**Kick-off: hanging picking arm**

We build picking cells for grocers and sell them through regional dealers. They want a six-axis collaborative robot arm that hangs from the cell's beam, takes single packs out of crates with suction and reads their bar codes. People refill the crates beside it.

**Volume and cost.** 3,000 arms a year. Only some leave with the picking tool and beam mounting. Aim for a factory cost of €6,500 per arm, without control box.

**Work**
- Payload 10 kg at 1300 mm, measured from the shoulder axis to the last axis. Two shifts a day.
- Base and shoulder at least 100°/s, the other joints 150°/s.
- Repeatability ±0.2 mm at full reach.
- Base and wrist joints turn at least 300° each way, the elbow 150° each way.
- The picking tool lifts packs of 2 kg with 0.8 bar of suction, from crates 300 mm deep, through gaps 40 mm wide.

**Safety.** ISO 10218-1 applies. The arm stops when it meets 150 N at the tool. After a stop or power cut every joint holds its load, and the pack stays on.

**Interfaces**
- Supply: our control box, 48 V DC, 350 W in typical work, 16 A lasting, 30 A for 3 s. Compressed air comes along the beam.
- Arm base: four M8 on a 170 mm circle, two 8 mm pins on the same circle.
- Tool face: ISO 9409-1-50-4-M6, with an eight-pin M8 socket for tool signals.
- Beam: four M8 holes, one pair 160 mm apart, the other 70 mm apart, 205 mm between the pairs. Headroom leaves 30 mm between beam and arm base.
- Total hanging mass with tool and mounting: 40 kg at most.

**Surroundings.** Dust, spilt liquids and wiping down: IP54.

**Service.** Dealers exchange a joint at the customer's with hand tools.

Processes and suppliers are open.

# The design

**1. What the shoulder must carry**

The worst case is the arm stretched level. The payload gives 10 × 9.81 × 1.3 = 128 Nm. I estimate the links beyond the shoulder at 12 kg·m, another 118 Nm. So the shoulder holds about 246 Nm through two shifts, before any acceleration. The elbow sees 68 Nm of payload and about 43 Nm of links, 111 Nm in all. Wrist 1 sees about 18 Nm.

**2. Three joint sizes, one layout**

One joint size throughout would be simplest to buy and stock. But the large motor weighs 1.89 kg and the small one 0.23 kg. Three large motors in the wrist would add about 60 Nm at the shoulder, which takes it past its lasting torque. Six different joints would need six sets of dies and spares, against the cost aim. So there are three sizes of one design: two large (150 mm across), one medium (116) and three small (88).

| Joint | Needed, holding | Motor through gear, lasting / peak | Speed |
|---|---|---|---|
| J1 base | acceleration only | 265 / 330 Nm | 120°/s |
| J2 shoulder | 246 Nm | 265 / 330 Nm | 120°/s |
| J3 elbow | 111 Nm | 129 / 150 Nm | 180°/s |
| J4 to J6 wrist | 18 Nm at J4 | 40 / 56 Nm | 180°/s |

Lasting torque is the motor's × 101 × 0.8: for the large joint 3.3 × 101 × 0.8 = 267 Nm. At full stretch the shoulder has only 84 Nm left for acceleration.

**3. Gear without backlash, hollow in the middle**

±0.2 mm at 1300 mm is half an arc minute. A planetary gear with one arc minute of play already loses 0.4 mm. A strain wave gear has practically none, and its hollow form lets the wires through. The bought unit includes a crossed roller bearing, which at the base carries the whole overturning moment. A magnet ring turning with the output measures the joint itself, and an optical disc measures the motor.

The wave generator pushes on the motor shaft, by estimate with about 200 N in the large joint, while the bearing preload is 70 N. In the large and medium joints a snap ring therefore holds the front bearing in its plate.

**4. Forearm beside the upper arm**

With both links in one plane the elbow could not fold 150°. I set the forearm's axis 127.8 mm to the side. The tubes, 108 and 85 mm across, then pass with 31 mm between them, and the elbow turns 168° each way before wrist and shoulder meet.

Both tubes are 6063 aluminium with 3 mm walls. With 10 kg at full reach the upper tube's bending lowers the tool by 0.43 mm; at 85 mm across it would be 0.9 mm. Steel tubes of these sizes add 3.9 kg and about 22 Nm at the shoulder, which uses up its margin. Carbon fibre loses on cost.

**5. Seams that a dealer can open**

Bolts from inside can't be reached once a joint is full. Each seam has ten hexagon screws that stay in the port. The flange's keyholes pass over their heads, the flange twists home by 9° or 12°, and an open spanner tightens them. When the brake slips (section 6), a large seam takes up to 6.1 × 101 = 616 Nm. At 67 mm radius and friction 0.15, each M6 then needs 6.1 kN of clamp force, and the elbow's M4 at 283 Nm need 3.7 kN; the proof loads in class 10.9 are 16.7 and 7.3 kN. A set screw fixes the angle.

**6. A brake that needs little power**

A plain friction brake needs a coil that lifts its whole spring force, 340 N here. Instead, a steel star is clamped between two linings on the motor shaft, and a small pin rises between its three arms when power drops. To release, the motor first takes the load off the pin; the solenoid then works against little more than the pin's spring, 0.55 N at most.

The large star slips at 2 × 0.35 × 340 N × 19.8 mm = 4.7 Nm, or 6.1 Nm at friction 0.45. The loaded shoulder puts 246 / 101 = 2.4 Nm on it. The slip protects the gear. Either of two processors on each drive board can drop the brake alone.

**7. Wires inside, air outside**

Slip rings in six joints would cost too much. Fine-stranded single wires run in each hollow shaft through a tube that turns with the output, and twist over 210, 175 or 145 mm of free length. The shoulder at lasting torque and full speed draws 265 × 2.094 / 0.8 / 48 = 14.5 A before motor losses, so up to the elbow each pole has two AWG18 wires.

The air hose doesn't share this room. It runs outside with the scanner's and supply valve's cables, from an outrigger on the beam plate: in conduit on band clamps along both tubes, bare round the elbow and tied together at the wrist. The clamps need no holes in the tubes, and an arm sold without the picking tool goes without them.

**8. Feeling 150 N without torque sensors**

Six torque sensors would strain the cost aim. The boards measure motor current. At full stretch 150 N gives 195 Nm at the base, 59% of peak. Close in, the signal is much weaker, and near full stretch a push along the arm barely loads shoulder and elbow. Tests must show where 150 N can still be told, and the controller keeps the tool out of the rest, which costs working room and some reach.

**9. A slim tool for deep crates**

A 12 mm tempered steel lance leaves 384 mm free below its nut, with nothing wider than the 30 mm cup. 150 N sideways at the cup gives 58 Nm at the nut, about 520 MPa at the thread's root, so mild steel would bend; tempered 42CrMo4 yields at about 900 MPa. Inside its 27 mm lip the cup pulls 0.08 MPa × 573 mm² = 46 N, over twice a 2 kg pack's weight. The ejector's valve is open without power and a non-return valve keeps the vacuum.

**10. Making**

- Housings and elbow piece: A356, gravity die cast round a sand core. Their rooms widen behind the ports, so steel cores that draw straight can't form them. Gear and motor bores are turned together; 18,000 housings a year carry the dies.
- Base, flanges and bearing plates: turned 6061. Tubes: extruded, ends bored, bonded on their flanges with two screws an end.
- Motor shafts: tempered 42CrMo4, seats ground, seal track hardened.
- Lids: PC-ABS, moulded. Wear rings: acetal, moulded. Seam bands: moulded rubber. Lid gaskets: die-cut foam.
- Brake stars: laser-cut spring steel. Friction washers: stamped bronze.
- Beam plate, tool block and scanner hinge: milled. Outrigger: laser-cut and bent. These sell in small numbers, so they need no tooling.
- Bought: gears, motors, bearings, seals, linings, solenoids, encoder rings, ejector, scanner, valve, conduit.

**11. Assembly and service**

1. Bond the stator in the housing. Bring in front plate, shaft and rotor as one group, then close the rear plate.
2. Fit gear, wear ring and output flange with its cable tube.
3. Build the brake on its hub and measure the slip torque. Fit brake, encoder, solenoid and board, then calibrate.
4. Bolt the base to its plate and join the arm outward, stretching each closed band over its housing before the seam is joined, and tying and plugging wires at each seam.
5. Close lids, grease the bands and slide them home, hang the arm, add tool and hoses.

For service, a dealer opens the lid, unplugs the link, releases its tie at the board, slides the band back, takes out the set screw, loosens the ten screws and twists the seam open. A tie that lies inside the seam is cut last. Opened on the beam, a seam would drop everything beyond it. A hand-cranked lifting stand for 40 kg therefore comes with the service tools and carries that part before the screws are loosened.

**12. Check against the brief**

- Payload 10 kg at 1300 mm: not shown yet. For the motor, 246 of 265 Nm leaves 7% on estimated link masses; these must be summed from the model, and the links lightened if the margin goes. The gear's average torque over a shift is to be worked out against its catalogue limit, and its life at that load tested. Acceleration at full stretch is modest, and hoses, clamps and valve on the arm count as payload.
- Speeds: met, 120 and 180°/s for 100 and 150°/s.
- Repeatability: to be tested.
- Travel: the joints meet it, with 360° at base and wrists (300° needed) and 168° at the elbow (150° needed). With the outside hoses fitted it is missed for daily work. Their loops suit an occasional whole turn; otherwise the controller keeps J1, J4, J5 and J6 within 180° of the working pose and J2 within 90°, and doesn't fold the elbow fully onto the conduit. Is that enough for your cells, or should we work out longer, guided loops for hose and cables, at extra cost?
- Crates and gaps: met, 384 mm free length for 300 mm depth and 30 mm width for 40 mm gaps. Pack of 2 kg: met by calculation for gentle moves; the grip in fast swings is to be tested. With a pack on, the controller limits acceleration so that the cup keeps twice the grip needed.
- Bar codes: not shown. The scanner looks 28° outward from the lance, so the arm must aim it at a pack before the grip; reading distance and field are to be worked out.
- Stop at 150 N and ISO 10218-1: to be tested, above all close to the base and near full stretch, where a barred zone would cut into the 1300 mm. The performance level of the stop functions is to be calculated.
- Holding after a power cut: missed. By calculation a joint holds once the pin bears. Before that, it sinks up to 1.2°, 27 mm at the tool from the shoulder alone, and the star may then slip further. To keep the tool from dropping fast on a hand, each drive board must store enough charge to short its motor's windings when power fails, though only at low speed, as at full speed that could overload the gear. This circuit, its charge, the speed below which it acts and the remaining sink are to be worked out and tested. Whether the pack stays on when a pin stops a joint at speed, and for how long, is to be tested.
- Supply: to be tested, like the 350 W in typical work. The shoulder alone takes 14.5 A before motor and board losses, so the controller plans moves within 16 and 30 A, and the base socket, rated 16 A, must bear 30 A for 3 s.
- Interfaces: met. The base has four M8 and two 8 mm pins on 170 mm, the tool face the 50 mm ISO pattern and eight-pin M8 socket, the beam plate holes 160 and 70 mm apart with 205 mm between the pairs. The plate takes 25 of the 30 mm headroom.
- Hanging mass: met, 34.7 of 40 kg, part of it estimated.
- IP54 and exchange by dealers: to be tested.
- Cost: not costed, so €6,500 stays open until bought parts, castings, machining and assembly are priced. The shared joint design, current sensing, plain wires and cast housings serve it.
- Other weak spots: the twisted wires' life is unproven and needs an endurance test over full turns before release, and the upper arm can strike the beam plate or outrigger, so the controller bars that sector.

The model that follows has neither the circuit that shorts the windings nor guided loops for hose and cables, nor the lifting stand. No arm is released before the shorting of the windings, the barred zones, the twisted wires' life and the lifting stand are proven, and no picking tool before its limit on acceleration.

design.py (build123d, millimetres) builds the pieces and their assembly, and ends with product, the parts list, where each made piece names the folder of its shop programs. Its other words: bodies: what moves as one, the first standing still; joins: how the copies of a body hold; order: each copy with the way it comes from, and how far; show: about six seconds of the product at work; stands: false if it is held, hung or bolted down; mounted: what a wall, door or bench holds; yearly: how many are made in a year; spec: the ratings, loads, sizes and flows of such a product; tools: tool points with their payload; harnesses: wires and cables with their ends, holds and runs, cut to length. Part 1 of 4:

FILE: design.py
"""Six-axis collaborative arm, 10 kg at 1300 mm, hung from a beam, with a suction lance."""
import functools
import math
from types import SimpleNamespace

from build123d import *


# ---------------------------------------------------------------- arm
MOUNT_Z = 810.5  # mounting face above the suction cup's lip
SHOULDER_DROP, UPPER_ARM, FOREARM, TOOL_REACH = 127.3, 612, 572.3, 92.2
POSE = (0, -113, -129, -28, -90, 30)  # the controller's joint angles
TRAVEL = (360, 360, 168, 360, 360, 360)  # each way; the elbow's module turns 360 too, but at 168 wrist and shoulder meet
BASE_TURN = 10  # of the bolt pattern against the arm's plane
RATIO = 101  # 200 and 202 teeth, output from the rigid ring

PITCH = {2.5: 0.45, 3: 0.5, 4: 0.7, 5: 0.8, 6: 1, 8: 1.25}
CLEARANCE = {2.5: 2.9, 3: 3.4, 4: 4.5, 5: 5.5, 6: 6.6, 8: 8.5}
CAP_HEAD = {2.5: (4.5, 2), 3: (5.5, 2.5), 4: (7, 3), 5: (8.5, 4), 6: (10, 5), 8: (13, 6)}  # diameter, key
HEX_HEAD = {3: (5.5, 2, 7, 0.5), 4: (7, 2.8, 9, 0.8), 6: (10, 4, 12, 1.6)}  # flats, height, washer and its thickness
LEAD_IN = 0.4
FIT = 0.02  # off the radius of a spigot
WIDE_FIT = 0.04  # off the radius of a spigot in a milled bore
CLOSE_FIT = 0.005  # off the radius of gear, bearing plates and wave generator, graded to their seats: the generator is within 0.025 of the gear's axis
GRIP = 0.006  # on the radius of a pressed seat
GLUE = 0.05  # bond line
STOCK = 1.5  # on cast faces that are machined

# ---------------------------------------------------------------- what all modules share
SEAM_ANGLES = [side * a for side in (1, -1) for a in (30, 60, 90, 120, 150)]  # five screws a side
SPIGOT, PORT_DEPTH = 7, 7.5
ALIGN_D, ALIGN_Z, NOTCH_W, NOTCH_Z = 4, 4, 4.1, 1.5  # alignment screw and its notch
BAND_T, WEAR_T, BAND_SEAT = 2, 1, 0.9
BAND_LIP, BAND_SQUEEZE = 1.5, 0.3  # the band's sealing lip
CATCH, CATCH_Z, CATCH_W = 0.6, 1.1, 2  # groove in a housing's mouth for the wear ring's bead
TAB_W, TAB_OUT, TAB_H = 6, 1.8, 3.1  # notch in a housing's mouth for the wear ring's tab
CLOCK_D, CLOCK_LEN, CLOCK_OUT, CLOCK_HOLE = 3, 8, 2.5, 3.2  # dowel that clocks the front plate
SCREW_ANGLES, STANDOFF_ANGLES = (90, 210, 330), (30, 150, 290)  # on the rear plate; the third standoff passes the inverter
REAR_T, REAR_SPIGOT, LIP, BEARING_W, SEAL_W, PRELOAD_H = 4.5, 2, 1.5, 7, 4, 1.2
SNAP_T, SNAP_W, SNAP_GAP, SNAP_GROOVE = 1.5, 2.3, 6, (0.6, 1.6)  # type SB snap ring behind the front bearing; its groove's depth and width
SNAP_COLLAR = (3, 3.5)  # wall and height of the front plate's collar, which has that groove
STANDOFF_H, BOARD_T = 22, 1.6
FACE_Z, FACE_W, LINING_T, STAR_T, STAR_ARMS, WASHER_T, WAVE_H, WAVE_GAP = 2, 4.5, 0.8, 2, 3, 1, 1.6, 2  # brake stack above the rear plate
STAR_Z = FACE_Z + LINING_T
WASHER_Z = STAR_Z + STAR_T + LINING_T
CLIP_Z = WASHER_Z + WASHER_T + WAVE_H
HUB_WALL, HUB_TOP, HUB_FLAT, KEY_Z, KEY_LEN = 3, 11, 1.2, 5, 10  # the brake hub is keyed, and two flats drive its washer
SHAFT_TOP, SHAFT_FLAT, HUB_SCREW_Z, STEADY_Z, STEADY_W = 15, 0.3, 13.3, 16, 4  # the encoder hub, with the cable tube's bearing in it
DISC_Z, DISC_T, DISC_RIM, DISC_TRACK = 18.5, 1, (0.8, 3), 1.5  # 2.5 under the board; the disc's rims and track from the hub's radius
PIN_D, PIN_PLAY, PIN_ENDS, COLLAR_D, COLLAR_H, STROKE = 4, 0.03, (-6, 14.3), 9, 2.3, 3  # brake pin, from the rear plate's top
GUIDE_Z, GUIDE_T, GUIDE_NOSE = COLLAR_H + STROKE, 3.5, -4  # the bracket's lower shelf guides the pin just above the star
BRACKET_H, BRACKET_T, BRACKET_W, BRACKET_X = 20.5, 3, 20, (-6, 4.2, 5, 11.3)  # nose, web, foot and back from the pin
BRACKET_HOLES, BRACKET_SINK = [(7.7, 6.3), (7.7, -6.3)], (7.2, 4.5)  # the screws' heads lie in open corners
COIL_D, COIL_H, NOSE_D, ROD_D, CORE_D, CORE_Z, BUTTON_H = 12, 16, 8, 2, 6, (4, 11), 1.5
COIL_VOLTS, COIL_OHMS = 6, 24  # the brake solenoid's winding: pulled in on twice its voltage, then held at its own
SPRING = SimpleNamespace(wire=0.3, outer=5, coils=7, free=9, fitted=4)  # 0.2 N braking, 0.55 N released
PIN_GROOVE, PIN_NECK = GUIDE_Z + GUIDE_T + SPRING.fitted, (3.2, 0.65)  # for a DIN 6799 clip
RING_Z, RING_H, RING_LIP, RING_SCREW_Z = 2.5, 7, 1.2, 5.6  # magnet ring above the board
MAGNET_T, MAGNET_OVER = 4, 0.5  # its magnet, and how far that reaches past the angle sensor at ring_r
HOLDER_D, HOLDER_H, HOLDER_TURN, FINGER, FINGER_T, TIE_OUT = 6, 16, 40, 8, 2.5, 4.7
HOLDER_PEG, HOLDER_PEG_D, FINGER_HEAD = 4, 2, (1.5, 7)  # a peg against turning, and a head that keeps the tie on
ANCHOR_SCREW, ANCHOR_TIE, ANCHOR_W, ANCHOR_FOOT, ANCHOR_H = 5, 6, 7, 2, 4.2  # tie mount: screw from the cable tube, tie from the screw
PEGS = {"Micro-Fit 2x2": [(-4.7, 0)], "Micro-Fit 3": [(-4.7, 0)], "Mini-Fit 2x3": [(-6.6, 4.2), (-6.6, -4.2)]}  # from a header's mouth
PLUG_RELIEF = (19, 12, 3.5)  # in the elbow housing, for drawing the six-way plug: width, height above the board and depth
LEAD_NOTCH = (9, 8)  # width and depth for the motor's leads
LID_WALL, LID_TAPER, BEAD, BEAD_H = 2, 2, 0.8, 3
POCKET_D, LID_FLOOR, BOSS_D = 6.4, 2.5, 9.4
GASKET_T, GASKET_GAP, GASKET_W = 1.5, 1, 3.2  # closed-cell foam, squeezed by a third


class Size(SimpleNamespace):
    """One size of joint module. z runs from the output face to the lid, and the side port looks along +x."""

    def __init__(self, **given):
        super().__init__(**given)
        s = self
        s.slope = math.tan(math.radians(s.tilt))
        s.inner_r = s.radius - s.wall
        s.spline_z = s.rim + s.groove
        s.mouth_z = s.spline_z + WEAR_T
        s.race_z = s.spline_z + s.spline_w
        s.plate_z = s.race_z + s.race_w + s.brim
        s.floor_z = s.plate_z + s.plate_t
        s.front_z = s.floor_z - BEARING_W
        s.seal_z = s.front_z - 1 - SEAL_W
        s.stack_z = s.floor_z + 1.5 + s.end_turn
        s.coil_top = s.stack_z + s.stack + s.end_turn
        s.sleeve_z = s.coil_top + 2.5
        s.sleeve_r = s.hole_r + 4
        s.deck_z = s.sleeve_z + REAR_T
        s.rear_z = s.deck_z - LIP - PRELOAD_H - BEARING_W
        s.end_r = s.rear[0] / 2 - 0.5
        s.hub_r = s.end_r + HUB_WALL
        s.tube_r = s.steady[0] / 2
        s.bore_r = s.tube_r + 0.5
        s.pilot_r = s.inner_seal[1] / 2 + 1.5
        s.pilot_z = s.race_z - 2.5
        s.lip_r = s.radius - BAND_T / 2
        s.anchor_r = s.tube_r + ANCHOR_SCREW
        s.board_z = s.deck_z + STANDOFF_H
        s.board_top = s.board_z + BOARD_T
        s.tube_top = s.board_top + RING_Z + RING_H
        s.holder = tuple(Vector(s.holder_r, 0).rotate(Axis.Z, HOLDER_TURN))[:2]
        s.gear_angles = [(k + 0.5) * 360 / s.gear_screws for k in range(s.gear_screws)]
        s.cam_angles = (45, 135, 225, 315)
        s.seat = Pos(0, 0, s.seat_z) * Rot(0, -s.tilt, 0)
        s.port = Plane((s.port_x, 0, s.port_z), x_dir=(0, 0, 1), z_dir=(1, 0, 0)).location


# rated is the motor's lasting torque x 101 x 0.8, and amps what that takes; peak is the controller's limit.
# waves: the brake's nested springs, the waves and the thickness of each, and their force together. Between linings of friction 0.35 to 0.45 the stars must slip at
# 4.7 to 6.1, 2.2 to 2.8 and 0.67 to 0.87 Nm, measured on each joint: about twice what the loaded arm puts on the motor, and under the gear's momentary peak.
# key: the brake hub's square key and the depth of its seat. plugs: the link's headers toward the hollow shaft and toward the side port.
# clip: DIN 471 thickness, groove diameter, width and lug.
# snap_ring: the wave generator's thrust is more than the bearings' preload, so a ring holds the front bearing in its plate.
LARGE = Size(
    name="Large", radius=75, port_z=90, port_x=86, blend=(2.6, 3), seat_z=139, tilt=22, rim=4, groove=7,
    top=180, dome=420, apex=36, edge=12, lid_r=65.5, pillars={30: 60, 90: 55, 150: 50, 210: 50, 270: 55, 330: 60},
    wall=5, floor_t=15, ring_t=20, port_r=60, spigot_t=3, seam_d=6, seam_len=16, seam_r=67, twist=9, align_len=16,
    gear=32, gear_r=71, spline_r=55, spline_w=14, flex_r=40.5, race_w=23, roller_r=58, brim=4, plate_t=4,
    gear_d=5, gear_screws=12, mount_r=66, mount_len=40, output_r=50, output_len=40, cam_d=4, cam_r=21.5, cam_len=10,
    stator_r=50, rotor_r=31, stack=34, end_turn=8, hole_r=54, front=(35, 47, BEARING_W), rear=(30, 42, BEARING_W), seal=(38, 48, SEAL_W), snap_ring=True,
    tube_t=1, inner_seal=(20, 26, 4), steady=(20, 27, STEADY_W), key=(3, 1.8), plugs=("Mini-Fit 2x3", "Mini-Fit 2x3"),
    pin_r=44, ring_r=15, board_r=62, board_flat=53, holder_r=31, lead_y=-12, waves=(2, 4, 0.5, 340), clip=(1.5, 33, 3.9, 5.6),
    sockets=dict(port=(46, 0), tube=(-1, 39), motor=(44, -24), brake=(-40, -26)), motor_plug="MR30", amps=13, lead=16,
    rated=265, peak=330, speed=120, motor="3.3 Nm, 9 Nm peak")
MEDIUM = Size(
    name="Medium", radius=58, port_z=68, port_x=68, blend=(0.7, 2.5), seat_z=104.5, tilt=23, rim=3, groove=5,
    top=138, dome=320, apex=30, edge=11, lid_r=49.5, pillars={45: 45, 135: 40, 225: 40, 315: 45},
    wall=4.5, floor_t=12.5, ring_t=15, port_r=46.5, spigot_t=2.5, seam_d=4, seam_len=12, seam_r=51.5, twist=9, align_len=12,
    gear=25, gear_r=55, spline_r=42.5, spline_w=10, flex_r=31.5, race_w=17, roller_r=44.5, brim=3, plate_t=3,
    gear_d=4, gear_screws=12, mount_r=51, mount_len=30, output_r=38.5, output_len=30, cam_d=3, cam_r=18, cam_len=8,
    stator_r=38, rotor_r=24, stack=25, end_turn=6, hole_r=42, front=(30, 42, BEARING_W), rear=(25, 37, BEARING_W), seal=(32, 42, SEAL_W), snap_ring=True,
    tube_t=1, inner_seal=(17, 23, 3), steady=(17, 23, STEADY_W), key=(3, 1.8), plugs=("Micro-Fit 2x2", "Mini-Fit 2x3"),
    pin_r=33, ring_r=13, board_r=50, board_flat=42, holder_r=27, lead_y=-10, waves=(2, 3, 0.5, 180), clip=(1.5, 28.6, 3.5, 5),
    sockets=dict(port=(35, 0), tube=(0, 30), motor=(28.5, -21.3), brake=(-31, -24)), motor_plug="MR30", amps=10, lead=16,
    rated=129, peak=150, speed=180, motor="1.6 Nm, 4.4 Nm peak")
SMALL = Size(
    name="Small", radius=44, port_z=61.5, port_x=54.2, blend=(7, 2.5), seat_z=90, tilt=23, rim=2.5, groove=4,
    top=116, dome=260, apex=20, edge=9, lid_r=36.5, pillars={60: 45, 180: 40, 300: 45},
    wall=4, floor_t=10, ring_t=13, port_r=34.5, spigot_t=2, seam_d=3, seam_len=10, seam_r=38.5, twist=12, align_len=10,
    gear=20, gear_r=40.5, spline_r=33, spline_w=8.5, flex_r=25.5, race_w=14, roller_r=33.5, brim=2.5, plate_t=3,
    gear_d=3, gear_screws=8, mount_r=37.5, mount_len=25, output_r=29.5, output_len=20, cam_d=3, cam_r=16, cam_len=8,
    stator_r=26, rotor_r=17.5, stack=15, end_turn=4.5, hole_r=29.5, front=(25, 37, BEARING_W), rear=(20, 32, BEARING_W), seal=(28, 35, SEAL_W), snap_ring=False,
    tube_t=1, inner_seal=(15, 21, 3), steady=(15, 21, STEADY_W), key=(2, 0.7), plugs=("Micro-Fit 2x2", "Micro-Fit 2x2"),
    pin_r=22, ring_r=12, board_r=38, board_flat=31, holder_r=22, lead_y=-6, waves=(1, 3, 0.4, 65), clip=(1.2, 23.9, 3, 4.4),
    sockets=dict(port=(26, 0), tube=(-2, 24), motor=(19.5, -15.8), brake=(-16, -27)), motor_plug="Micro-Fit 3", amps=3, lead=22,
    rated=40, peak=56, speed=180, motor="0.5 Nm, 1.5 Nm peak")
MODULES = (LARGE, LARGE, MEDIUM, SMALL, SMALL, SMALL)
LID_RIB_W, LID_PANEL = 4, (8, 24, 20)  # on the wrist lids' backs: the rib; the panel's two sides and its height

# ---------------------------------------------------------------- base, tubes, elbow, tool flange
BASE_H = SHOULDER_DROP - LARGE.port_z
BASE_R, BASE_RIM, BASE_CONE, BASE_FLOOR = 95, 9, 22, 4
BOLT_R, BOLT_SEAT, BOLT_POCKET, BOLT_ANGLES = 85, 12, 17, (45, 135, 225, 315)  # four M8 on a 170 circle
DOWEL_D, DOWEL_DEPTH, DOWEL_ANGLES, DOWEL_SLOT = 8, 8, (90, 270), 10  # a hole and a radial slot
INLET_D, INLET_Z, INLET_FLAT, INLET_W = 16, -20, 73, 34  # M16 x 1.5 for the arm cable's socket
EARTH_LEDGE, EARTH_R, EARTH_ANGLE, EARTH_LUG = (47, 9), 53, 120, 0.8  # the earth screw, on a ledge round the floor
UPPER_R, FORE_R, TUBE_WALL, PLUG_LEN, PLUG_WALL = 54, 42.5, 3, 25, 3
SEAT_WALL, PLUG_LAND, BOND = 2.5, 3, 0.15  # the tubes' ends are bored; two lands centre a plug, with toughened epoxy on bare metal between them
TUBE_SCREW_Z, TUBE_SCREW_ANGLES, TUBE_HOLE, TUBE_SINK = 8, (90, 270), 3.2, (6.72, 0.15)  # two countersunk M3 clock each flange and back its bond; head and its depth
WEB_W, WEB_T, EYE_D, EYE_ANGLE = 7, 2.5, 3.5, -40  # a web in each tube flange, with an eye for the wires' tie
TUBE_ENDS = {  # module size, tube radius, collar, cone
    "Shoulder tube flange": (LARGE, UPPER_R, 2, 4), "Elbow tube flange": (MEDIUM, UPPER_R, 2, 3),
    "Forearm tube flange": (MEDIUM, FORE_R, 2, 3), "Wrist tube flange": (SMALL, FORE_R, 12, 3)}
TEE = SimpleNamespace(radius=MEDIUM.radius, port_z=59.8, port_x=61.5, blend=(0.7, 1.5), mouth_z=0, top=120.5, seat=Pos(0, 0, 125), edge=6, crown=10)
TEE_WALL, TEE_WAY = 4.5, 43  # the elbow piece's inside
FLANGE_H = TOOL_REACH - SMALL.port_z
PILOT_R, PILOT_H, RECESS_R, RECESS_H, TOOL_BOLT_R, TOOL_PIN_D = 31.5, 6.5, 15.75, 6, 25, 6  # ISO 9409-1-50-4-M6
TOOL_THREAD, TOOL_PIN_DEPTH = 9.5, 7
WELL_Z, SPACER_D, SPACER_H = -17.5, 5, 1.5  # the tool board stands clear of the metal on two spacers
TOOL_BOARD_Z = WELL_Z + SPACER_H
TOOL_BOARD_R, TOOL_BOARD_FLAT, TOOL_BOARD_HOLES = 33.5, 24, [(0, 29), (0, -29)]
TOOL_SOCKETS = dict(arm=(-4.5, -13), io=(-4, 17))
TOOL_PINS = {"AIN0": "white", "AIN1": "brown", "IN1": "green", "IN0": "yellow", "+24V": "grey", "OUT1": "pink", "OUT0": "blue", "GND": "red"}  # M8, pins 1 to 8
OUTLET_D, OUTLET_Z, OUTLET_FLAT, OUTLET_W = 8, -11.5, 41.5, 14  # M8 x 0.5 for the tool socket

# ---------------------------------------------------------------- suction tool; z is up from the tool face
ADAPTER_T, ADAPTER_SPIGOT = 11, 4
FLANGE_SINK, BLOCK_SINK = (10.5, 5.5), (9, 6.5)  # counterbores
BLOCK, BLOCK_SCREW_X = (46, 24, 69), 9
BLOCK_Z = -ADAPTER_T - BLOCK[2]
AIR_D, AIR_Z, NIPPLE_D, NIPPLE_THREAD = 6, -50, 16, 16
EJECTOR, EJECTOR_AT, EJECTOR_HOLES = (46, 26, 66), (-18, -25, -49), [(-16, -24), (-16, -74), (0, -30)]
EJECTOR_SCREWS, EJECTOR_LAMPS = [(x, z) for x in (-31, -1) for z in (-21, -77)], [(x, -32) for x in (-31, -16, -1)]
EJECTOR_PLUGS, SILENCER_X, SILENCER_THREAD = [(-34, -31), (-21, -31)], -24, (8, 6)
NIPPLE_H, FILTER_H, FILTER_D = 24, 39, 44
LANCE_D, LANCE_BORE, LANCE_LEN = 12, 6, 364  # tempered steel: it bears the 150 N at the cup at which the arm stops
LANCE_THREADS, LANCE_ENDS, LANCE_IN, LANCE_NUT = (12, 10), (29, 12), 18, (18, 6)  # M12 x 1 in the filter, M10 x 1 in the cup's fitting
LANCE_Z = BLOCK_Z - NIPPLE_H - FILTER_H + LANCE_IN
BARB_R, BARB_Z = 7, 7  # on the fitting's stem, inside the cup
FITTING_H, CUP_H, CUP_D = 26, 30, 30
SCANNER, SCANNER_AT, SCANNER_TILT = (34, 34, 60), (55, -4, -68), 28
SCANNER_HEAD, SCANNER_COVER, SCANNER_SCREWS = 24, 9, [(-8, 25), (8, 25)]  # the square head, its cover and the cover's screws
BARREL_R, FOCUS_R, FOCUS_Z, FOCUS_FLUTES, HOOD_R, HOOD_Z, LENS_R = 19, 22.5, (-3, 4), 24, 22, -11, 13
SCANNER_BACK, SCANNER_HOLES = SCANNER_AT[1] + SCANNER[1] / 2, [(-8, 15), (8, 15)]
KNUCKLE_AT, KNUCKLE_R, KNUCKLE_H = (36, -6, -19), 6, 20  # top of the upright hinge that aims the scanner
EAR_T, EAR_GAP, EAR_PLAY, EAR_FILLET, FORK_T = 3, 4, 0.03, 3, 6
FORK_HOLES, FORK_SINK = [(6.5, -24), (6.5, -34)], (6.5, 3.3)  # in the block's side
TONGUE_TOP, TONGUE_H = KNUCKLE_AT[2] - EAR_T - EAR_PLAY, EAR_T + 2 * (EAR_GAP - EAR_PLAY)
TONGUE_TAIL, TONGUE_ROOT = (22, 8), 2  # the tail that bears the plate, and where the slot ends
ARM_T, ARM_W, ARM_HOLES = 3, 11, [(x, TONGUE_TOP - TONGUE_H / 2) for x in (35.5, 46.5)]  # the scanner's plate

# ---------------------------------------------------------------- beam plate and dress
PLATE_W, PLATE_T, PLATE_FRONT, PLATE_CORNER, PLATE_EDGE = 196, 25, -125, 10, 0.5
PLATE_WAIST, PLATE_BACK, PLATE_BACK_W = 20, 115, 100  # it narrows behind the base
PLATE_HOLES = [(side * x, y) for x, y in ((80, -105), (35, 100)) for side in (-1, 1)]
OUTRIGGER = SimpleNamespace(t=4, w=50, side=-10, root=-100, reach=-320, bend=108, radius=6, eye=42, pad=70, hole=50, holes=[(-13, -112), (13, -112)])
GLAND_SWIVEL = (10, -33)  # of its neck, down and to the side
CONDUIT_D, STRAP_W, STRAP_T, LUG_H, CLAMP_OUT, CLAMP_W = 39, 18, 0.8, 22, 50, 20
UPPER_STRAPS, FORE_STRAPS = (195, 501), (108, 482)  # from the link's first axis
UPPER_TURNS, FORE_TURN = (16, 0), 24  # of the straps on their tubes
CLAMP_TURNS = (64, 0, 0, 0)  # of the conduit holders on their screws
VALVE_STRAP, VALVE_TIE = 318, 166  # from the elbow's axis
VALVE_PLATE, VALVE_PLATE_AT, VALVE_PLATE_SCREWS = (66, 90, 3), (21, -35), (0, -20)  # its middle and its screws, from the strap
VALVE, VALVE_AT, VALVE_HOLES = (36, 56, 22), (29, -42), [(-9, -18), (-9, 18)]  # the air's supply valve behind the plate
VALVE_PORTS = dict(supply=(-9, -1, 14, 14), solenoid=(10, -1, 8, 8), outlet=(-9, 1, 9, 10))  # place across, end, diameter and length

UP, DOWN = (Align.CENTER, Align.CENTER, Align.MIN), (Align.CENTER, Align.CENTER, Align.MAX)


# ================================================================ helpers
def polar(r, angle, z=0):
    return (r * math.cos(math.radians(angle)), r * math.sin(math.radians(angle)), z)


def circle_of(r, angles, z=0):
    return [polar(r, a, z) for a in angles]


def facing(origin, z_dir, x_dir=None):
    return Plane(origin, x_dir=x_dir, z_dir=z_dir).location


def corners(profile):
    """The points (r, z) of a half section; a third number on a corner is its chamfer."""
    points = []
    for k, (r, z, *size) in enumerate(profile):
        for other in (profile[k - 1], profile[(k + 1) % len(profile)]) if size else ():
            step = size[0] / math.dist(other[:2], (r, z))
            points.append((r + (other[0] - r) * step, z + (other[1] - z) * step))
        if not size:
            points.append((r, z))
    return points


def turned(profile):
    with BuildPart() as piece:
        with BuildSketch(Plane.XZ):
            with BuildLine():
                Polyline(corners(profile), close=True)
            make_face()
        revolve(axis=Axis.Z)
    return piece.part


def ring(inner, outer, z0, z1):
    return [(inner, z0), (outer, z0), (outer, z1), (inner, z1)]


def drilled(d, depth, drill=None):
    """A blind hole down from z = 0 with its drill's point; a thread is plain, at its major diameter."""
    r = (drill or d) / 2
    step = [(r, -depth)] if drill else []
    return turned([(0, 0), (0, -depth - r * math.tan(math.radians(31))), *step, (d / 2, -depth), (d / 2, 0)])


def tapped(d, depth):
    return drilled(d, depth, d - PITCH[d])


def hole_depth(d, engaged):
    return engaged + 3.5 * PITCH[d]


def seam_depth(s):
    return hole_depth(s.seam_d, s.seam_len - s.rim - HEX_HEAD[s.seam_d][3])


def mount_depth(s):
    return hole_depth(s.gear_d, s.race_z + s.mount_len - s.floor_z)


DECK_DEPTH, CLOCK_DEPTH, ANCHOR_DEPTH = hole_depth(3, 6), CLOCK_LEN - CLOCK_OUT + 1, hole_depth(3, 6 - ANCHOR_FOOT)


@functools.cache
def port_cuts(name):
    """What a port loses below its face: the spigot's bore, ten threads and the alignment screw's."""
    s = next(m for m in MODULES if m.name == name)
    with BuildPart() as cuts:
        add(turned([(0, -PORT_DEPTH), (s.port_r, -PORT_DEPTH), (s.port_r, -LEAD_IN), (s.port_r + LEAD_IN, 0), (0, 0)]))
        with Locations(*circle_of(s.seam_r, SEAM_ANGLES)):
            add(tapped(s.seam_d, seam_depth(s)))
        with Locations(facing((s.port_r - 2, 0, -ALIGN_Z), (1, 0, 0))):
            Cylinder(ALIGN_D / 2, s.radius - s.port_r + 5, align=UP)
    return cuts.part


def keyhole_d(s):
    return HEX_HEAD[s.seam_d][2] + 0.4


def flange_cuts(s):
    """What a flange loses: ten keyholes in its rim and the alignment notch in its spigot."""
    with BuildPart() as cuts:
        with BuildSketch():
            for a in SEAM_ANGLES:
                with BuildLine(mode=Mode.PRIVATE):
                    way = CenterArc((0, 0), s.seam_r, a, s.twist)
                SlotArc(way, CLEARANCE[s.seam_d])
                with Locations(polar(s.seam_r, a + s.twist)):
                    Circle(keyhole_d(s) / 2)
        extrude(amount=s.rim)
        with Locations((s.port_r, 0, -NOTCH_Z)):
            Box(10, NOTCH_W, SPIGOT, align=DOWN)
    return cuts.part


# ================================================================ housing
def neck_ring(s, t):
    """One section of the blend, from the port's circle (t = 0) to where it runs out on the barrel (t = 1)."""
    points = []
    for k in range(60):
        a = math.radians(6 * k + 186)
        round_barrel = math.pi / 2 * math.sin(a)
        reach = s.radius + (s.blend[0] * (1 - math.cos(a)) + s.blend[1] * (1 + math.cos(a))) / 2
        start = Vector(s.port_x - 2, s.radius * math.sin(a), s.port_z + s.radius * math.cos(a))
        corner = Vector((s.radius - start.Y * math.sin(round_barrel)) / math.cos(round_barrel), start.Y, start.Z)
        end = Vector(s.radius * math.cos(round_barrel), s.radius * math.sin(round_barrel), s.port_z + reach * math.cos(a))
        points.append(start * (1 - t) ** 2 + corner * 2 * t * (1 - t) + end * t * t)
    return Wire([Edge.make_spline(points, periodic=True, parameters=list(range(61)))])


def housing_skin(s, stock=0):
    """Barrel and side port of one diameter, blended, and cut off at the mouth and the slanted seat."""
    rings = [neck_ring(s, k / 6) for k in range(7)]
    face = rings[0].translate((2 + stock, 0, 0))
    barrel = Solid.make_cylinder(s.radius, s.top + 30, Plane((0, 0, -15), x_dir=(-1, 0, 0)))
    wall = barrel.faces().filter_by(GeomType.CYLINDER)[0].make_holes([rings[-1]])
    neck = [*Shell.make_loft(rings).faces(), *Shell.make_loft([face, rings[0]], ruled=True).faces(), Face(face)]
    with BuildPart() as skin:
        add(Solid(Shell([wall, *barrel.faces().filter_by(GeomType.PLANE), *neck])))
        split(bisect_by=Plane.XY.offset(s.mouth_z - stock))
        split(bisect_by=Plane(s.seat).offset(stock), keep=Keep.BOTTOM)
    return skin.part


def housing_room(s, past=10):
    """The cored room, with stock in the bores: gear chamber, motor sleeve, the gallery round it and the port"""
    gallery = s.floor_z + s.floor_t
    bore = s.stator_r - 1 - STOCK
    with BuildPart() as port:
        with Locations(facing((0, 0, s.port_z), (1, 0, 0), (0, 0, -1))):
            Cylinder(s.port_r - STOCK, s.port_x + past, align=UP)
            Cylinder(s.inner_r - 1.5, s.port_x - s.ring_t, align=UP)
        Cylinder(s.radius, gallery + 3, rotation=(0, 0, 180), align=UP, mode=Mode.SUBTRACT)
        Cylinder(s.sleeve_r + 3, s.top, rotation=(0, 0, 180), align=UP, mode=Mode.SUBTRACT)
    with BuildPart() as room:
        add(turned([(0, -past), (s.gear_r - STOCK, -past), (s.gear_r - STOCK, s.floor_z - STOCK), (bore, s.floor_z - STOCK),
                    (bore, s.sleeve_z + STOCK), (s.sleeve_r, s.sleeve_z + STOCK), (s.sleeve_r, gallery), (s.inner_r, gallery),
                    (s.inner_r, s.top + past), (0, s.top + past)]), rotation=(0, 0, 170))
        fillet(room.edges().filter_by(GeomType.CIRCLE).filter_by_position(Axis.Z, gallery - 0.1, gallery + 0.1), 2.5)
        add(port.part)
        if s is MEDIUM:
            with BuildSketch(Plane.YZ):
                with Locations((0, s.board_top)):
                    RectangleRounded(PLUG_RELIEF[0], 2 * PLUG_RELIEF[1], 2.5)
            extrude(amount=s.inner_r + PLUG_RELIEF[2])
        with Locations((0, 0, gallery - 1)):  # a rib under each lid pillar
            with Locations(*[Rot(0, 0, a) * Pos(s.sleeve_r - 2, 0) for a in s.pillars]):
                Box(s.radius - s.sleeve_r + 1, 7, s.sleeve_z + 2 - gallery, align=(Align.MIN, Align.CENTER, Align.MIN), mode=Mode.SUBTRACT)
    return room.part


def deck_r(s):
    return s.inner_r - 0.4


def housing_bores(s):
    """From the mouth: the gear's bore and floor, the stator's bore with its shoulder, and the rear plate's seat"""
    shoulder = s.stack_z + s.stack
    return [(s.gear_r + LEAD_IN, s.mouth_z), (s.gear_r, s.mouth_z + LEAD_IN), (s.gear_r, s.floor_z), (s.stator_r, s.floor_z, LEAD_IN), (s.stator_r, shoulder),
            (s.stator_r - 1, shoulder), (s.stator_r - 1, s.sleeve_z)]


def make_housing(s):
    notch_w, notch_h = LEAD_NOTCH
    with BuildPart() as housing:
        add(housing_skin(s))
        add(housing_room(s), mode=Mode.SUBTRACT)
        # wear ring's groove, the bores, and the deck for the rear plate
        add(turned(ring(0, s.gear_r + CATCH, s.mouth_z + CATCH_Z, s.mouth_z + CATCH_Z + CATCH_W)), rotation=(0, 0, 170), mode=Mode.SUBTRACT)
        add(turned([(0, s.mouth_z), *housing_bores(s),
                    (deck_r(s), s.sleeve_z), (deck_r(s), s.sleeve_z + 3), (0, s.sleeve_z + 3)]), rotation=(0, 0, 170), mode=Mode.SUBTRACT)
        with BuildSketch(Plane.YZ):  # notch for the motor's leads
            with Locations((s.lead_y, s.sleeve_z)):
                SlotOverall(2 * notch_h, notch_w, rotation=90)
        extrude(amount=s.sleeve_r + 1, mode=Mode.SUBTRACT)
        with BuildSketch(Plane.XY.offset(s.mouth_z)):  # notch for the wear ring's tab
            with Locations((s.gear_r, 0)):
                RectangleRounded(2 * TAB_OUT, TAB_W, 1)
        extrude(amount=TAB_H, mode=Mode.SUBTRACT)
        with Locations((-s.mount_r, 0, s.floor_z)):
            add(drilled(CLOCK_D, CLOCK_DEPTH), rotation=(180, 0, 0), mode=Mode.SUBTRACT)
        with Locations(s.port):
            add(port_cuts(s.name), mode=Mode.SUBTRACT)
        with Locations(*circle_of(s.mount_r, s.gear_angles, s.floor_z)):
            add(tapped(s.gear_d, mount_depth(s)), rotation=(180, 0, 0), mode=Mode.SUBTRACT)
        with Locations(*circle_of(s.hole_r, SCREW_ANGLES + STANDOFF_ANGLES, s.sleeve_z), *circle_of(s.lid_r, s.pillars, s.sleeve_z)):
            add(tapped(3, DECK_DEPTH), mode=Mode.SUBTRACT)
    return housing.part


# ================================================================ lid
def lid_body(s, inset=0, below=1.5):
    """The lid's form, inset from its outside: round in plan, each section tilted between its height at the back and at the port."""
    def crown(x):
        return s.top - inset - (x - s.apex) ** 2 / (2 * s.dome)

    foot_r, wall_r, edge = s.radius - inset, s.radius - LID_TAPER - inset, s.edge - inset
    foot = (foot_r, s.seat_z - foot_r * s.slope - below, s.seat_z + foot_r * s.slope - below)
    shoulder = []
    for a in map(math.radians, (6, 27, 48, 69, 90)):
        r, drop = wall_r - edge * (1 - math.cos(a)), edge * (1 - math.sin(a))
        shoulder.append((r, crown(-r) - drop, crown(r) - 0.45 * drop))
    dome = [(r, crown(-r), crown(r)) for r in ((wall_r - edge) * t for t in (1, 0.54, 0.08))]

    def section(r, back, front):
        tilt = math.atan2(front - back, 2 * r)
        return Wire.make_ellipse(r / math.cos(tilt), r, Plane(Pos(0, 0, (back + front) / 2) * Rot(0, -math.degrees(tilt), 0)))

    lofts = [Shell.make_loft([section(*row) for row in rows]) for rows in ([foot, shoulder[0]], shoulder, dome)]
    return Solid(Shell([Face(section(*foot)), *[f for loft in lofts for f in loft.faces()], Face(section(*dome[-1]))]))


def seat_oval(s, r, lift):
    """The barrel's circle of radius r on a plane that lies lift above the seat."""
    cos = math.cos(math.radians(s.tilt))
    return Wire.make_ellipse(r / cos, r, Plane(Pos(0, 0, lift / cos) * s.seat))


def lid_seats(s):
    return [Rot(0, 0, a) * Pos(s.lid_r, 0, s.sleeve_z + length) for a, length in s.pillars.items()]


def lid_outside(s):
    with BuildPart() as lid:
        add(lid_body(s))
        if s is SMALL:  # rib under the back screw, and the label panel beside it
            low = s.seat_z - s.radius * s.slope
            with BuildPart(mode=Mode.PRIVATE) as relief:
                for y, width, height in ((0, LID_RIB_W, 27), (sum(LID_PANEL[:2]) / 2, LID_PANEL[1] - LID_PANEL[0], LID_PANEL[2] + BEAD_H)):
                    with BuildSketch(Plane.XY.offset(low)):
                        with Locations((-s.radius, y)):
                            Rectangle(24, width + 1)
                    extrude(amount=height, taper=1.5)
                add(lid_body(s, -0.5), mode=Mode.INTERSECT)
            add(relief.part)
        split(bisect_by=Plane(s.seat).offset(GASKET_GAP + 1))
        add(Solid.make_loft([seat_oval(s, s.radius + BEAD, GASKET_GAP), seat_oval(s, s.radius + BEAD - 0.05, GASKET_GAP + BEAD_H)], ruled=True))
        with Locations(*lid_seats(s)):
            add(turned([(0, 0), (1.7, 0), (1.75, LID_FLOOR), (POCKET_D / 2, LID_FLOOR), (POCKET_D / 2 + 0.5, 15), (0, 15)]), mode=Mode.SUBTRACT)
    return lid.part


def lid_room(s):
    with BuildPart() as bosses:
        for seat in lid_seats(s):
            with BuildSketch(Plane(seat)):
                with Locations((5, 0)):
                    SlotCenterToCenter(10, BOSS_D)
            extrude(amount=14, taper=-2)
        add(lid_body(s, LID_WALL / 2), mode=Mode.INTERSECT)
    with BuildPart() as room:
        add(lid_body(s, LID_WALL))
        add(bosses.part, mode=Mode.SUBTRACT)
    return room.part


def make_lid(s):
    with BuildPart() as lid:
        add(lid_outside(s))
        add(lid_room(s), mode=Mode.SUBTRACT)
    return lid.part


def make_lid_gasket(s):
    long = s.radius / math.cos(math.radians(s.tilt))
    with BuildPart() as gasket:
        with BuildSketch():
            Ellipse(long + 0.3, s.radius + 0.3)
            Ellipse(long - GASKET_W, s.radius - GASKET_W, mode=Mode.SUBTRACT)
        extrude(amount=GASKET_T)
    return gasket.part


# ================================================================ seam and output
def make_seam_band(s):
    """One edge lies on the seam screws' washers; the greased lip lies on its seat and is drawn into the face that it seals."""
    bore, tip = s.radius - BAND_T, s.groove + BAND_SQUEEZE
    return turned([(bore, 0), (s.radius, 0, 0.3), (s.radius, tip), (s.lip_r, tip), (s.lip_r, tip - BAND_LIP), (bore, tip - BAND_LIP)])


def wear_ring_profile(s):
    lip, bore, neck, bead = s.lip_r - 0.05, s.gear_r - 2, s.gear_r, s.gear_r + CATCH - 0.1
    return [(bore, -BAND_SEAT), (lip, -BAND_SEAT), (lip, 0), (s.radius - 0.1, 0), (s.radius - 0.1, WEAR_T), (neck, WEAR_T), (neck, WEAR_T + CATCH_Z + 0.1),
            (bead, WEAR_T + CATCH_Z + 0.1), (bead, WEAR_T + CATCH_Z + 0.8), (neck - 0.2, WEAR_T + 3), (bore, WEAR_T + 3)]


def make_wear_ring(s):
    with BuildPart() as wear_ring:
        add(turned(wear_ring_profile(s)), rotation=(0, 0, 180))
        with BuildSketch(Plane.XY.offset(WEAR_T)):  # the tab that keeps it from turning in the housing
            with Locations((s.gear_r, 0)):
                RectangleRounded(2 * TAB_OUT - 0.2, TAB_W - 0.2, 0.9)
        extrude(amount=TAB_H - 0.4)
    return wear_ring.part


def rim_profile(s):
    """Spigot, rim and waist, as every flange has them."""
    return [(s.port_r - s.spigot_t, 0), (s.port_r - s.spigot_t, -SPIGOT), (s.port_r - WIDE_FIT, -SPIGOT, LEAD_IN), (s.port_r - WIDE_FIT, 0),
            (s.radius, 0, 0.3), (s.radius, s.rim), (s.port_r, s.rim)]


def output_flange_profile(s):
    mouth, seat, pilot = s.tube_r - s.tube_t, s.tube_r - FIT, s.flex_r + 0.5 - FIT
    return [(mouth, 0, 1), *rim_profile(s), (s.port_r, s.spline_z, LEAD_IN), (pilot, s.spline_z), (pilot, s.spline_z + 1.2, 0.3),
            (seat, s.spline_z + 1.2, LEAD_IN), (seat, LIP), (mouth, LIP)]


def make_output_flange(s):
    with BuildPart() as flange:
        add(turned(output_flange_profile(s)))
        add(flange_cuts(s), mode=Mode.SUBTRACT)
        with Locations(*circle_of(s.output_r, s.gear_angles)):
            Cylinder(CLEARANCE[s.gear_d] / 2, s.spline_z, align=UP, mode=Mode.SUBTRACT)
        with Locations((s.anchor_r, 0)):
            add(tapped(3, ANCHOR_DEPTH), rotation=(180, 0, 0), mode=Mode.SUBTRACT)
    return flange.part


def cable_tube_profile(s, stock=0):
    """Ground outside: it is pressed into the output flange, and the inner seal and its own bearing run on it"""
    bore, outside = s.tube_r - s.tube_t, s.tube_r - CLOSE_FIT + stock
    return [(bore, LIP), (outside, LIP, 0.3 + stock), (outside, s.tube_top, LEAD_IN + stock), (bore, s.tube_top)]


def make_cable_tube(s):
    return turned(cable_tube_profile(s))


# ================================================================ gear unit, bought
def holed(profile, r, angles, d):
    with BuildPart() as piece:
        add(turned(profile))
        with Locations(*circle_of(r, angles)):
            Cylinder(d / 2, 400, mode=Mode.SUBTRACT)
    return piece.part


def raceway(s, gap):
    mid, half = s.race_z + s.race_w / 2, s.race_w / 10
    r = s.roller_r + gap
    return [(r, mid - half), (r + half, mid), (r, mid + half)]


def make_outer_race(s):
    top = s.race_z + s.race_w
    profile = [(s.roller_r + 0.1, s.race_z), (s.gear_r - CLOSE_FIT, s.race_z), (s.gear_r - CLOSE_FIT, top), (s.roller_r + 0.1, top), *raceway(s, 0.1)[::-1]]
    return holed(profile, s.mount_r, s.gear_angles, CLEARANCE[s.gear_d])


def make_inner_race(s):
    top = s.race_z + s.race_w - 1
    profile = [(s.flex_r + 1, s.race_z), (s.roller_r, s.race_z), *raceway(s, 0), (s.roller_r, top), (s.flex_r + 1, top)]
    return holed(profile, s.output_r, s.gear_angles, s.gear_d)


def make_rigid_ring(s):
    profile = [(s.flex_r + 0.5, s.spline_z), (s.spline_r, s.spline_z), (s.spline_r, s.race_z), (s.flex_r + 0.1, s.race_z),
               (s.flex_r + 0.1, s.spline_z + 1.5), (s.flex_r + 0.5, s.spline_z + 1.5)]
    return holed(profile, s.output_r, s.gear_angles, CLEARANCE[s.gear_d])


def make_flexspline(s):
    bore, back = s.flex_r - 1, s.plate_z - 0.6
    profile = [(bore, s.spline_z + 2), (s.flex_r, s.spline_z + 2), (s.flex_r, s.race_z), (bore + 0.5, s.race_z + 2), (bore + 0.5, back - 0.5),
               (s.roller_r + 0.5, back - 0.5), (s.roller_r + 0.5, s.plate_z - s.brim), (s.gear_r - CLOSE_FIT, s.plate_z - s.brim),
               (s.gear_r - CLOSE_FIT, s.plate_z, LEAD_IN), (s.roller_r + 0.5, s.plate_z), (s.roller_r + 0.5, back), (bore, back)]
    return holed(profile, s.mount_r, s.gear_angles, CLEARANCE[s.gear_d])


def make_wave_generator(s):
    rim, web = s.flex_r - 1.1, s.race_z - s.cam_d
    profile = [(s.pilot_r, web), (s.cam_r + s.cam_d + 1, web), (s.cam_r + s.cam_d + 1, s.spline_z + 2), (rim, s.spline_z + 2, 0.3), (rim, s.race_z, 0.3),
               (rim - 1.2, s.race_z), (rim - 1.2, s.race_z - 1), (rim - 4, s.race_z - 1), (rim - 4, s.race_z), (s.pilot_r, s.race_z)]
    return holed(profile, s.cam_r, s.cam_angles, CLEARANCE[s.cam_d])


# ================================================================ motor, shaft and bearings
def rotor_seat_r(s):
    return s.front[0] / 2 - 1


def make_stator(s):
    bore, coil, top = s.rotor_r + 0.5, s.stator_r - 1.5, s.stack_z + s.stack
    return turned([(bore, s.stack_z), (bore + 1.5, s.stack_z), (bore + 1.5, s.stack_z - s.end_turn, 1.5), (coil, s.stack_z - s.end_turn, 1.5),
                   (coil, s.stack_z), (s.stator_r - GLUE, s.stack_z), (s.stator_r - GLUE, top), (coil, top), (coil, s.coil_top, 1),
                   (bore + 1.5, s.coil_top, 1.5), (bore + 1.5, top), (bore, top)])


def make_rotor(s):
    bore, yoke, top = rotor_seat_r(s), s.rotor_r - 2.5, s.stack_z + s.stack
    with BuildPart() as rotor:
        add(turned([(bore, s.floor_z), (bore + 2.5, s.floor_z), (bore + 2.5, s.stack_z), (s.rotor_r, s.stack_z), (s.rotor_r, top), (bore, top)]))
        with Locations((0, 0, s.stack_z)):  # gaps between the ten magnets
            with PolarLocations(yoke + 2.5, 10):
                Box(4, 1.5, s.stack, align=UP, mode=Mode.SUBTRACT)
    return rotor.part


def cam_flange_t(s):
    return s.cam_len - s.cam_d


def motor_shaft_profile(s, stock=0):
    """stock is left for grinding on the wave generator's pilot and the seats of the seal and both bearings."""
    pilot, flange, back = s.pilot_r - CLOSE_FIT + stock, s.cam_r + s.cam_d + 1, s.race_z + cam_flange_t(s)
    seal, front, rear = s.seal[0] / 2 + stock, s.front[0] / 2 + GRIP + stock, s.rear[0] / 2 + GRIP + stock
    seat, neck, top = rotor_seat_r(s) - GLUE, s.rear_z + BEARING_W - 0.2, s.deck_z + SHAFT_TOP
    pocket, floor = s.inner_seal[1] / 2, s.pilot_z + LEAD_IN + s.inner_seal[2]
    return [(pocket, s.pilot_z, LEAD_IN), (pilot, s.pilot_z, LEAD_IN + stock), (pilot, s.race_z), (flange, s.race_z), (flange, back, 0.3),
            (seal, back), (seal, s.front_z, LEAD_IN + stock), (front, s.front_z), (front, s.floor_z - 0.2, 0.3 + stock), (seat, s.floor_z - 0.2),
            (seat, s.rear_z, LEAD_IN), (rear, s.rear_z), (rear, neck, 0.3 + stock), (s.end_r - FIT, neck),
            (s.end_r - FIT, top, LEAD_IN), (s.bore_r, top), (s.bore_r, floor), (pocket, floor)]


def key_seat(s):
    return facing((s.end_r - s.key[1], 0, s.deck_z + KEY_Z), (1, 0, 0), (0, 0, 1))


def make_key(size):
    with BuildPart() as key:
        with BuildSketch():
            SlotOverall(KEY_LEN, size)
        extrude(amount=size)
    return key.part


def make_motor_shaft(s):
    with BuildPart() as shaft:
        add(turned(motor_shaft_profile(s)), rotation=(0, 0, 180))
        with Locations(*circle_of(s.cam_r, s.cam_angles, s.race_z)):
            Cylinder(s.cam_d / 2, cam_flange_t(s), align=UP, mode=Mode.SUBTRACT)
        with Locations(key_seat(s)):
            add(make_key(s.key[0]), mode=Mode.SUBTRACT)
        with Locations((s.end_r, 0, s.deck_z + HUB_TOP)):  # flat for the encoder hub's screw
            Box(2 * SHAFT_FLAT, s.end_r, SHAFT_TOP - HUB_TOP, align=UP, mode=Mode.SUBTRACT)
    return shaft.part


def front_plate_profile(s):
    """The seal goes in from the gear's side and the bearing from the motor's, each against the web between them."""
    boss, nose, rim, seat, case = s.front[1] / 2 + 4, s.seal_z - 1, s.gear_r - CLOSE_FIT, s.front[1] / 2 - GRIP, s.seal[1] / 2
    web = min(s.front[1], s.seal[1]) / 2 - 1.5
    collar, top = s.front[1] / 2 + SNAP_COLLAR[0], s.floor_z + SNAP_COLLAR[1]
    mouth = [(collar, s.floor_z), (collar, top, 0.3), (seat, top, LEAD_IN)] if s.snap_ring else [(seat, s.floor_z, LEAD_IN)]
    return [(case, nose, LEAD_IN), (boss, nose, LEAD_IN), (boss, s.plate_z), (rim, s.plate_z), (rim, s.floor_z, LEAD_IN),
            *mouth, (seat, s.front_z), (web, s.front_z), (web, s.seal_z + SEAL_W), (case, s.seal_z + SEAL_W)]


def snap_groove(s):
    """Its radius and its two flanks."""
    (depth, width), middle = SNAP_GROOVE, s.floor_z + SNAP_T / 2
    return s.front[1] / 2 + depth, middle - width / 2, middle + width / 2


def make_snap_ring(s):
    outside = snap_groove(s)[0]
    with BuildPart() as snap_ring:
        with BuildSketch():
            Circle(outside)
            Circle(outside - SNAP_W, mode=Mode.SUBTRACT)
            with Locations((outside, 0)):
                Rectangle(4 * SNAP_W, SNAP_GAP, mode=Mode.SUBTRACT)
        extrude(amount=SNAP_T)
    return snap_ring.part


def make_front_plate(s):
    with BuildPart() as plate:
        add(holed(front_plate_profile(s), s.mount_r, s.gear_angles, CLEARANCE[s.gear_d]))
        with Locations((-s.mount_r, 0, s.floor_z)):
            Hole(CLOCK_HOLE / 2)
        if s.snap_ring:
            add(turned(ring(0, *snap_groove(s))), mode=Mode.SUBTRACT)
    return plate.part

def rear_plate_profile(s):
    """The rear bearing floats in its seat, on a wave washer."""
    seat, under, spigot = s.rear[1] / 2 + CLOSE_FIT, s.sleeve_z - REAR_SPIGOT, s.stator_r - 1 - CLOSE_FIT
    boss, lip = s.rear[1] / 2 + 2.5, s.rear[1] / 2 - 3
    return [(seat, s.rear_z, LEAD_IN), (boss, s.rear_z, LEAD_IN), (boss, under), (spigot, under, LEAD_IN), (spigot, s.sleeve_z),
            (s.sleeve_r, s.sleeve_z), (s.sleeve_r, s.deck_z, 0.3), (lip, s.deck_z), (lip, s.deck_z - LIP), (seat, s.deck_z - LIP)]


def bracket_holes(s):
    return [(-s.pin_r - x, y, s.deck_z) for x, y in BRACKET_HOLES]


def make_rear_plate(s):
    with BuildPart() as plate:
        add(holed(rear_plate_profile(s), s.hole_r, SCREW_ANGLES + STANDOFF_ANGLES, CLEARANCE[3]))
        with Locations(*bracket_holes(s)):
            Hole(3 / 2)
        with Locations((-s.pin_r, 0, s.deck_z)):  # the brake pin's lower guide
            Hole(PIN_D / 2)
    return plate.part


def ball_track(size, gap):
    """Where a ball bearing's rings part; the row of balls is a ridge on the inner one."""
    bore, outside, width = size
    r, half = bore / 2 + min(1.9, (outside - bore) / 4) + gap, width / 8
    return [(r, 0), (r, width / 2 - half), (r + half, width / 2), (r, width / 2 + half), (r, width)]


def make_inner_ring(size):
    return turned([(size[0] / 2, 0), *ball_track(size, 0), (size[0] / 2, size[2])])


def make_outer_ring(size):
    return turned([(size[1] / 2, 0, 0.3), (size[1] / 2, size[2], 0.3), *ball_track(size, 0.05)[::-1]])


def wave_ring(inner, outer, thickness, height, waves):
    """Drawn 0.2 into what it presses on below z = 0."""
    def wave(r):
        high = (height + 0.2 - thickness) / 2
        return Edge.make_spline([Vector(polar(r, a, high - 0.2 + high * math.cos(math.radians(waves * a)))) for a in range(0, 360, 15)], periodic=True)

    with BuildPart() as spring:
        add(Solid.extrude(Face.make_surface_from_curves(wave(inner), wave(outer)), (0, 0, thickness)))
    return spring.part


def make_preload_washer(s):
    return wave_ring(s.rear[1] / 2 - 3, s.rear[1] / 2 - 0.2, 0.4, PRELOAD_H, 4)


def make_shaft_seal(size):
    """Its lip looks down, toward the grease."""
    lip, case, w = size[0] / 2 - 0.15, size[1] / 2 + 0.12, size[2]
    return turned([(lip, 0.5), (lip + 1, 0.5), (lip + 1.5, w - 1), (case - 1, w - 1), (case - 1, 0), (case, 0), (case, w), (lip + 0.6, w), (lip, 1.5)])


# ================================================================ brake and encoders
def clip_groove(s):
    return CLIP_Z - 0.1, CLIP_Z + s.clip[0]


def brake_hub_profile(s):
    """z = 0 is the rear plate's top; the nose bears on the rear bearing's inner ring."""
    nose, flange, groove = s.rear[0] / 2 + 1.7, s.hub_r + FACE_W, s.clip[1] / 2
    foot, low, high = -LIP - PRELOAD_H, *clip_groove(s)
    return [(s.end_r, foot, 0.3), (nose, foot), (nose, 0.5), (flange, 0.5), (flange, FACE_Z), (s.hub_r, FACE_Z),
            (s.hub_r, low), (groove, low), (groove, high), (s.hub_r, high), (s.hub_r, HUB_TOP, 0.3), (s.end_r, HUB_TOP)]


def keyway_r(s):
    return s.end_r + s.key[0] - s.key[1] + 0.1


def make_brake_hub(s):
    with BuildPart() as hub:
        add(turned(brake_hub_profile(s)), rotation=(0, 0, 180))
        Box(keyway_r(s), s.key[0], 3 * HUB_TOP, align=(Align.MIN, Align.CENTER, Align.CENTER), mode=Mode.SUBTRACT)
        with Locations(*circle_of(s.hub_r, (90, 270), STAR_Z + STAR_T)):
            Box(2 * s.hub_r, 2 * HUB_FLAT, HUB_TOP, align=UP, mode=Mode.SUBTRACT)
    return hub.part


def make_brake_star(s):
    """Its arms pass the pin's stem and meet its collar; they stand so far apart that the collar rises between them at full speed."""
    root, tip = s.hub_r + FACE_W, s.pin_r - PIN_D / 2 - 0.5
    with BuildPart() as star:
        with BuildSketch() as outline:
            Circle(root)
            with PolarLocations(tip / 2, STAR_ARMS, 30):
                RectangleRounded(tip, s.pin_r / 5, 0.5)
            fillet([v for v in outline.vertices() if abs(math.hypot(v.X, v.Y) - root) < 0.01 and abs(v.Y) > 0.01], 2)
            Circle(s.hub_r + 0.15, mode=Mode.SUBTRACT)
        extrude(amount=STAR_T)
    return star.part


def make_brake_lining(s):
    return turned(ring(s.hub_r + 0.15, s.hub_r + FACE_W, 0, LINING_T))


def make_friction_washer(s):
    with BuildPart() as washer:
        with BuildSketch():
            Circle(s.hub_r + FACE_W)
            with BuildSketch(mode=Mode.SUBTRACT):
                Circle(s.hub_r + 0.15)
                Rectangle(3 * s.hub_r, 2 * (s.hub_r - HUB_FLAT + 0.1), mode=Mode.INTERSECT)
        extrude(amount=WASHER_T)
    return washer.part


def make_wave_spring(s):
    """One turn, with its gap in a trough."""
    nested, waves, thickness, _ = s.waves
    with BuildPart() as spring:
        add(wave_ring(s.hub_r + 0.3, s.hub_r + FACE_W, thickness, WAVE_H - thickness * (nested - 1), waves))
        with PolarLocations(s.hub_r, 1, 180 / waves):
            Box(3 * FACE_W, WAVE_GAP, 3 * WAVE_H, mode=Mode.SUBTRACT)
    return spring.part


def make_circlip(s):
    thickness, groove, width, lug = s.clip
    ears = [((groove + lug) / 2, side * (lug / 2 + 0.5)) for side in (1, -1)]
    with BuildPart() as clip:
        with BuildSketch():
            with Locations((-width / 4, 0)):
                Circle(groove / 2 + 0.75 * width)
            with Locations(*ears):
                Circle(lug / 2)
                Circle(1, mode=Mode.SUBTRACT)
            Circle(groove / 2, mode=Mode.SUBTRACT)
            with Locations((s.hub_r, 0)):
                Rectangle(14, 1.6, mode=Mode.SUBTRACT)
        extrude(amount=thickness)
    return clip.part


def bracket_section():
    nose, web, foot, back = BRACKET_X
    return [(foot, 0), (back, 0), (back, BRACKET_H), (nose, BRACKET_H), (nose, BRACKET_H - BRACKET_T), (web, BRACKET_H - BRACKET_T),
            (web, GUIDE_Z + GUIDE_T), (GUIDE_NOSE, GUIDE_Z + GUIDE_T), (GUIDE_NOSE, GUIDE_Z), (foot, GUIDE_Z)]


def make_solenoid_bracket():
    with BuildPart() as bracket:
        with BuildSketch(Plane.XZ):
            Polygon(*bracket_section(), align=None)
        extrude(amount=BRACKET_W / 2, both=True)
        with Locations((0, 0, BRACKET_H)):
            CounterBoreHole(PIN_D / 2, NOSE_D / 2, BRACKET_T)
            with Locations(*BRACKET_HOLES):
                Hole(CLEARANCE[3] / 2)
        across, depth = BRACKET_SINK
        with BuildSketch(Plane.XY.offset(BRACKET_H)):
            with Locations(*[(x + across / 2, y + math.copysign(across / 2, y)) for x, y in BRACKET_HOLES]):
                RectangleRounded(2 * across, 2 * across, across / 2)
        extrude(amount=-depth, mode=Mode.SUBTRACT)
    return bracket.part


def make_solenoid():
    bore, room, low, high = ROD_D / 2 + 0.04, CORE_D / 2 + 0.05, CORE_Z[0], CORE_Z[1] + STROKE
    return turned([(bore, -BRACKET_T), (NOSE_D / 2, -BRACKET_T), (NOSE_D / 2, 0), (COIL_D / 2, 0), (COIL_D / 2, COIL_H, 0.5), (bore, COIL_H),
                   (bore, high), (room, high), (room, low), (bore, low)])


def make_solenoid_plunger():
    """It pushes the brake pin down. With the lid off, a thumb on its button frees the joint without power."""
    rod, core, tip, button = ROD_D / 2, CORE_D / 2, PIN_ENDS[1] - BRACKET_H, COIL_H + 0.5
    return turned([(0, tip), (rod, tip), (rod, CORE_Z[0]), (core, CORE_Z[0]), (core, CORE_Z[1]), (rod, CORE_Z[1]),
                   (rod, button), (core, button), (core, button + BUTTON_H, 0.5), (0, button + BUTTON_H)])


def brake_pin_profile(stock=0):
    """Guided on both sides of the star. Its spring lifts the collar between the star's arms."""
    r, (foot, top), lead = PIN_D / 2 - PIN_PLAY + stock, PIN_ENDS, 0.3 + stock
    neck, above = PIN_NECK[0] / 2, PIN_GROOVE + PIN_NECK[1]
    return [(0, foot), (r, foot, lead), (r, 0), (COLLAR_D / 2, 0), (COLLAR_D / 2, COLLAR_H, 0.2), (r, COLLAR_H),
            (r, PIN_GROOVE), (neck, PIN_GROOVE), (neck, above), (r, above), (r, top, lead), (0, top)]


def make_brake_pin():
    return turned(brake_pin_profile())


def make_pin_spring():
    return turned(ring(SPRING.outer / 2 - SPRING.wire, SPRING.outer / 2, 0, SPRING.fitted))


def make_pin_clip():
    with BuildPart() as clip:
        add(turned(ring(PIN_NECK[0] / 2, 3.5, 0, 0.6)))
        with Locations((2.5, 0)):
            Box(5, 2.7, 2, mode=Mode.SUBTRACT)
    return clip.part


def encoder_hub_profile(s):
    """It keeps the brake hub on, carries the motor's disc, and houses the bearing that steadies the cable tube."""
    seat, pilot, top = s.steady[1] / 2 - GRIP, s.hub_r - DISC_RIM[0] - FIT, STEADY_Z + STEADY_W
    web = [(seat - 1, STEADY_Z), (seat - 1, SHAFT_TOP + 0.2), (s.end_r, SHAFT_TOP + 0.2)] if seat < s.end_r else [(s.end_r, STEADY_Z)]
    return [(s.end_r, HUB_TOP, 0.3), (s.hub_r, HUB_TOP), (s.hub_r, DISC_Z - 1.5), (s.hub_r + 2, DISC_Z - 1.5), (s.hub_r + 2, DISC_Z),
            (pilot, DISC_Z), (pilot, top, 0.3), (seat, top, 0.3), (seat, STEADY_Z), *web]


def make_encoder_hub(s):
    with BuildPart() as hub:
        add(turned(encoder_hub_profile(s)), rotation=(0, 0, 180))
        with Locations(facing((0, 0, HUB_SCREW_Z), (1, 0, 0))):
            Cylinder(3 / 2, s.hub_r + 1, align=UP, mode=Mode.SUBTRACT)
    return hub.part


def make_encoder_disc(s):
    return turned(ring(s.hub_r - DISC_RIM[0], s.hub_r + DISC_RIM[1], 0, DISC_T))


def make_magnet_ring(s):
    """Its hub stops on the cable tube's end, covers that edge with a rounded mouth, and comes off with one set screw."""
    mouth, hub, rim, top = s.tube_r - s.tube_t, s.tube_r + HUB_WALL, s.ring_r + MAGNET_OVER, RING_H + RING_LIP
    with BuildPart() as magnet:
        add(turned([(s.tube_r + FIT, 0, 0.3), (rim, 0), (rim, MAGNET_T), (hub, MAGNET_T), (hub, top, 0.5), (mouth, top), (mouth, RING_H), (s.tube_r + FIT, RING_H)]))
        fillet(magnet.edges().filter_by(GeomType.CIRCLE).group_by(Axis.Z)[-1].sort_by(SortBy.RADIUS)[0], 1)
        with Locations(facing((0, 0, RING_SCREW_Z), (0, -1, 0))):
            Cylinder(3 / 2, hub + 1, align=UP, mode=Mode.SUBTRACT)
    return magnet.part
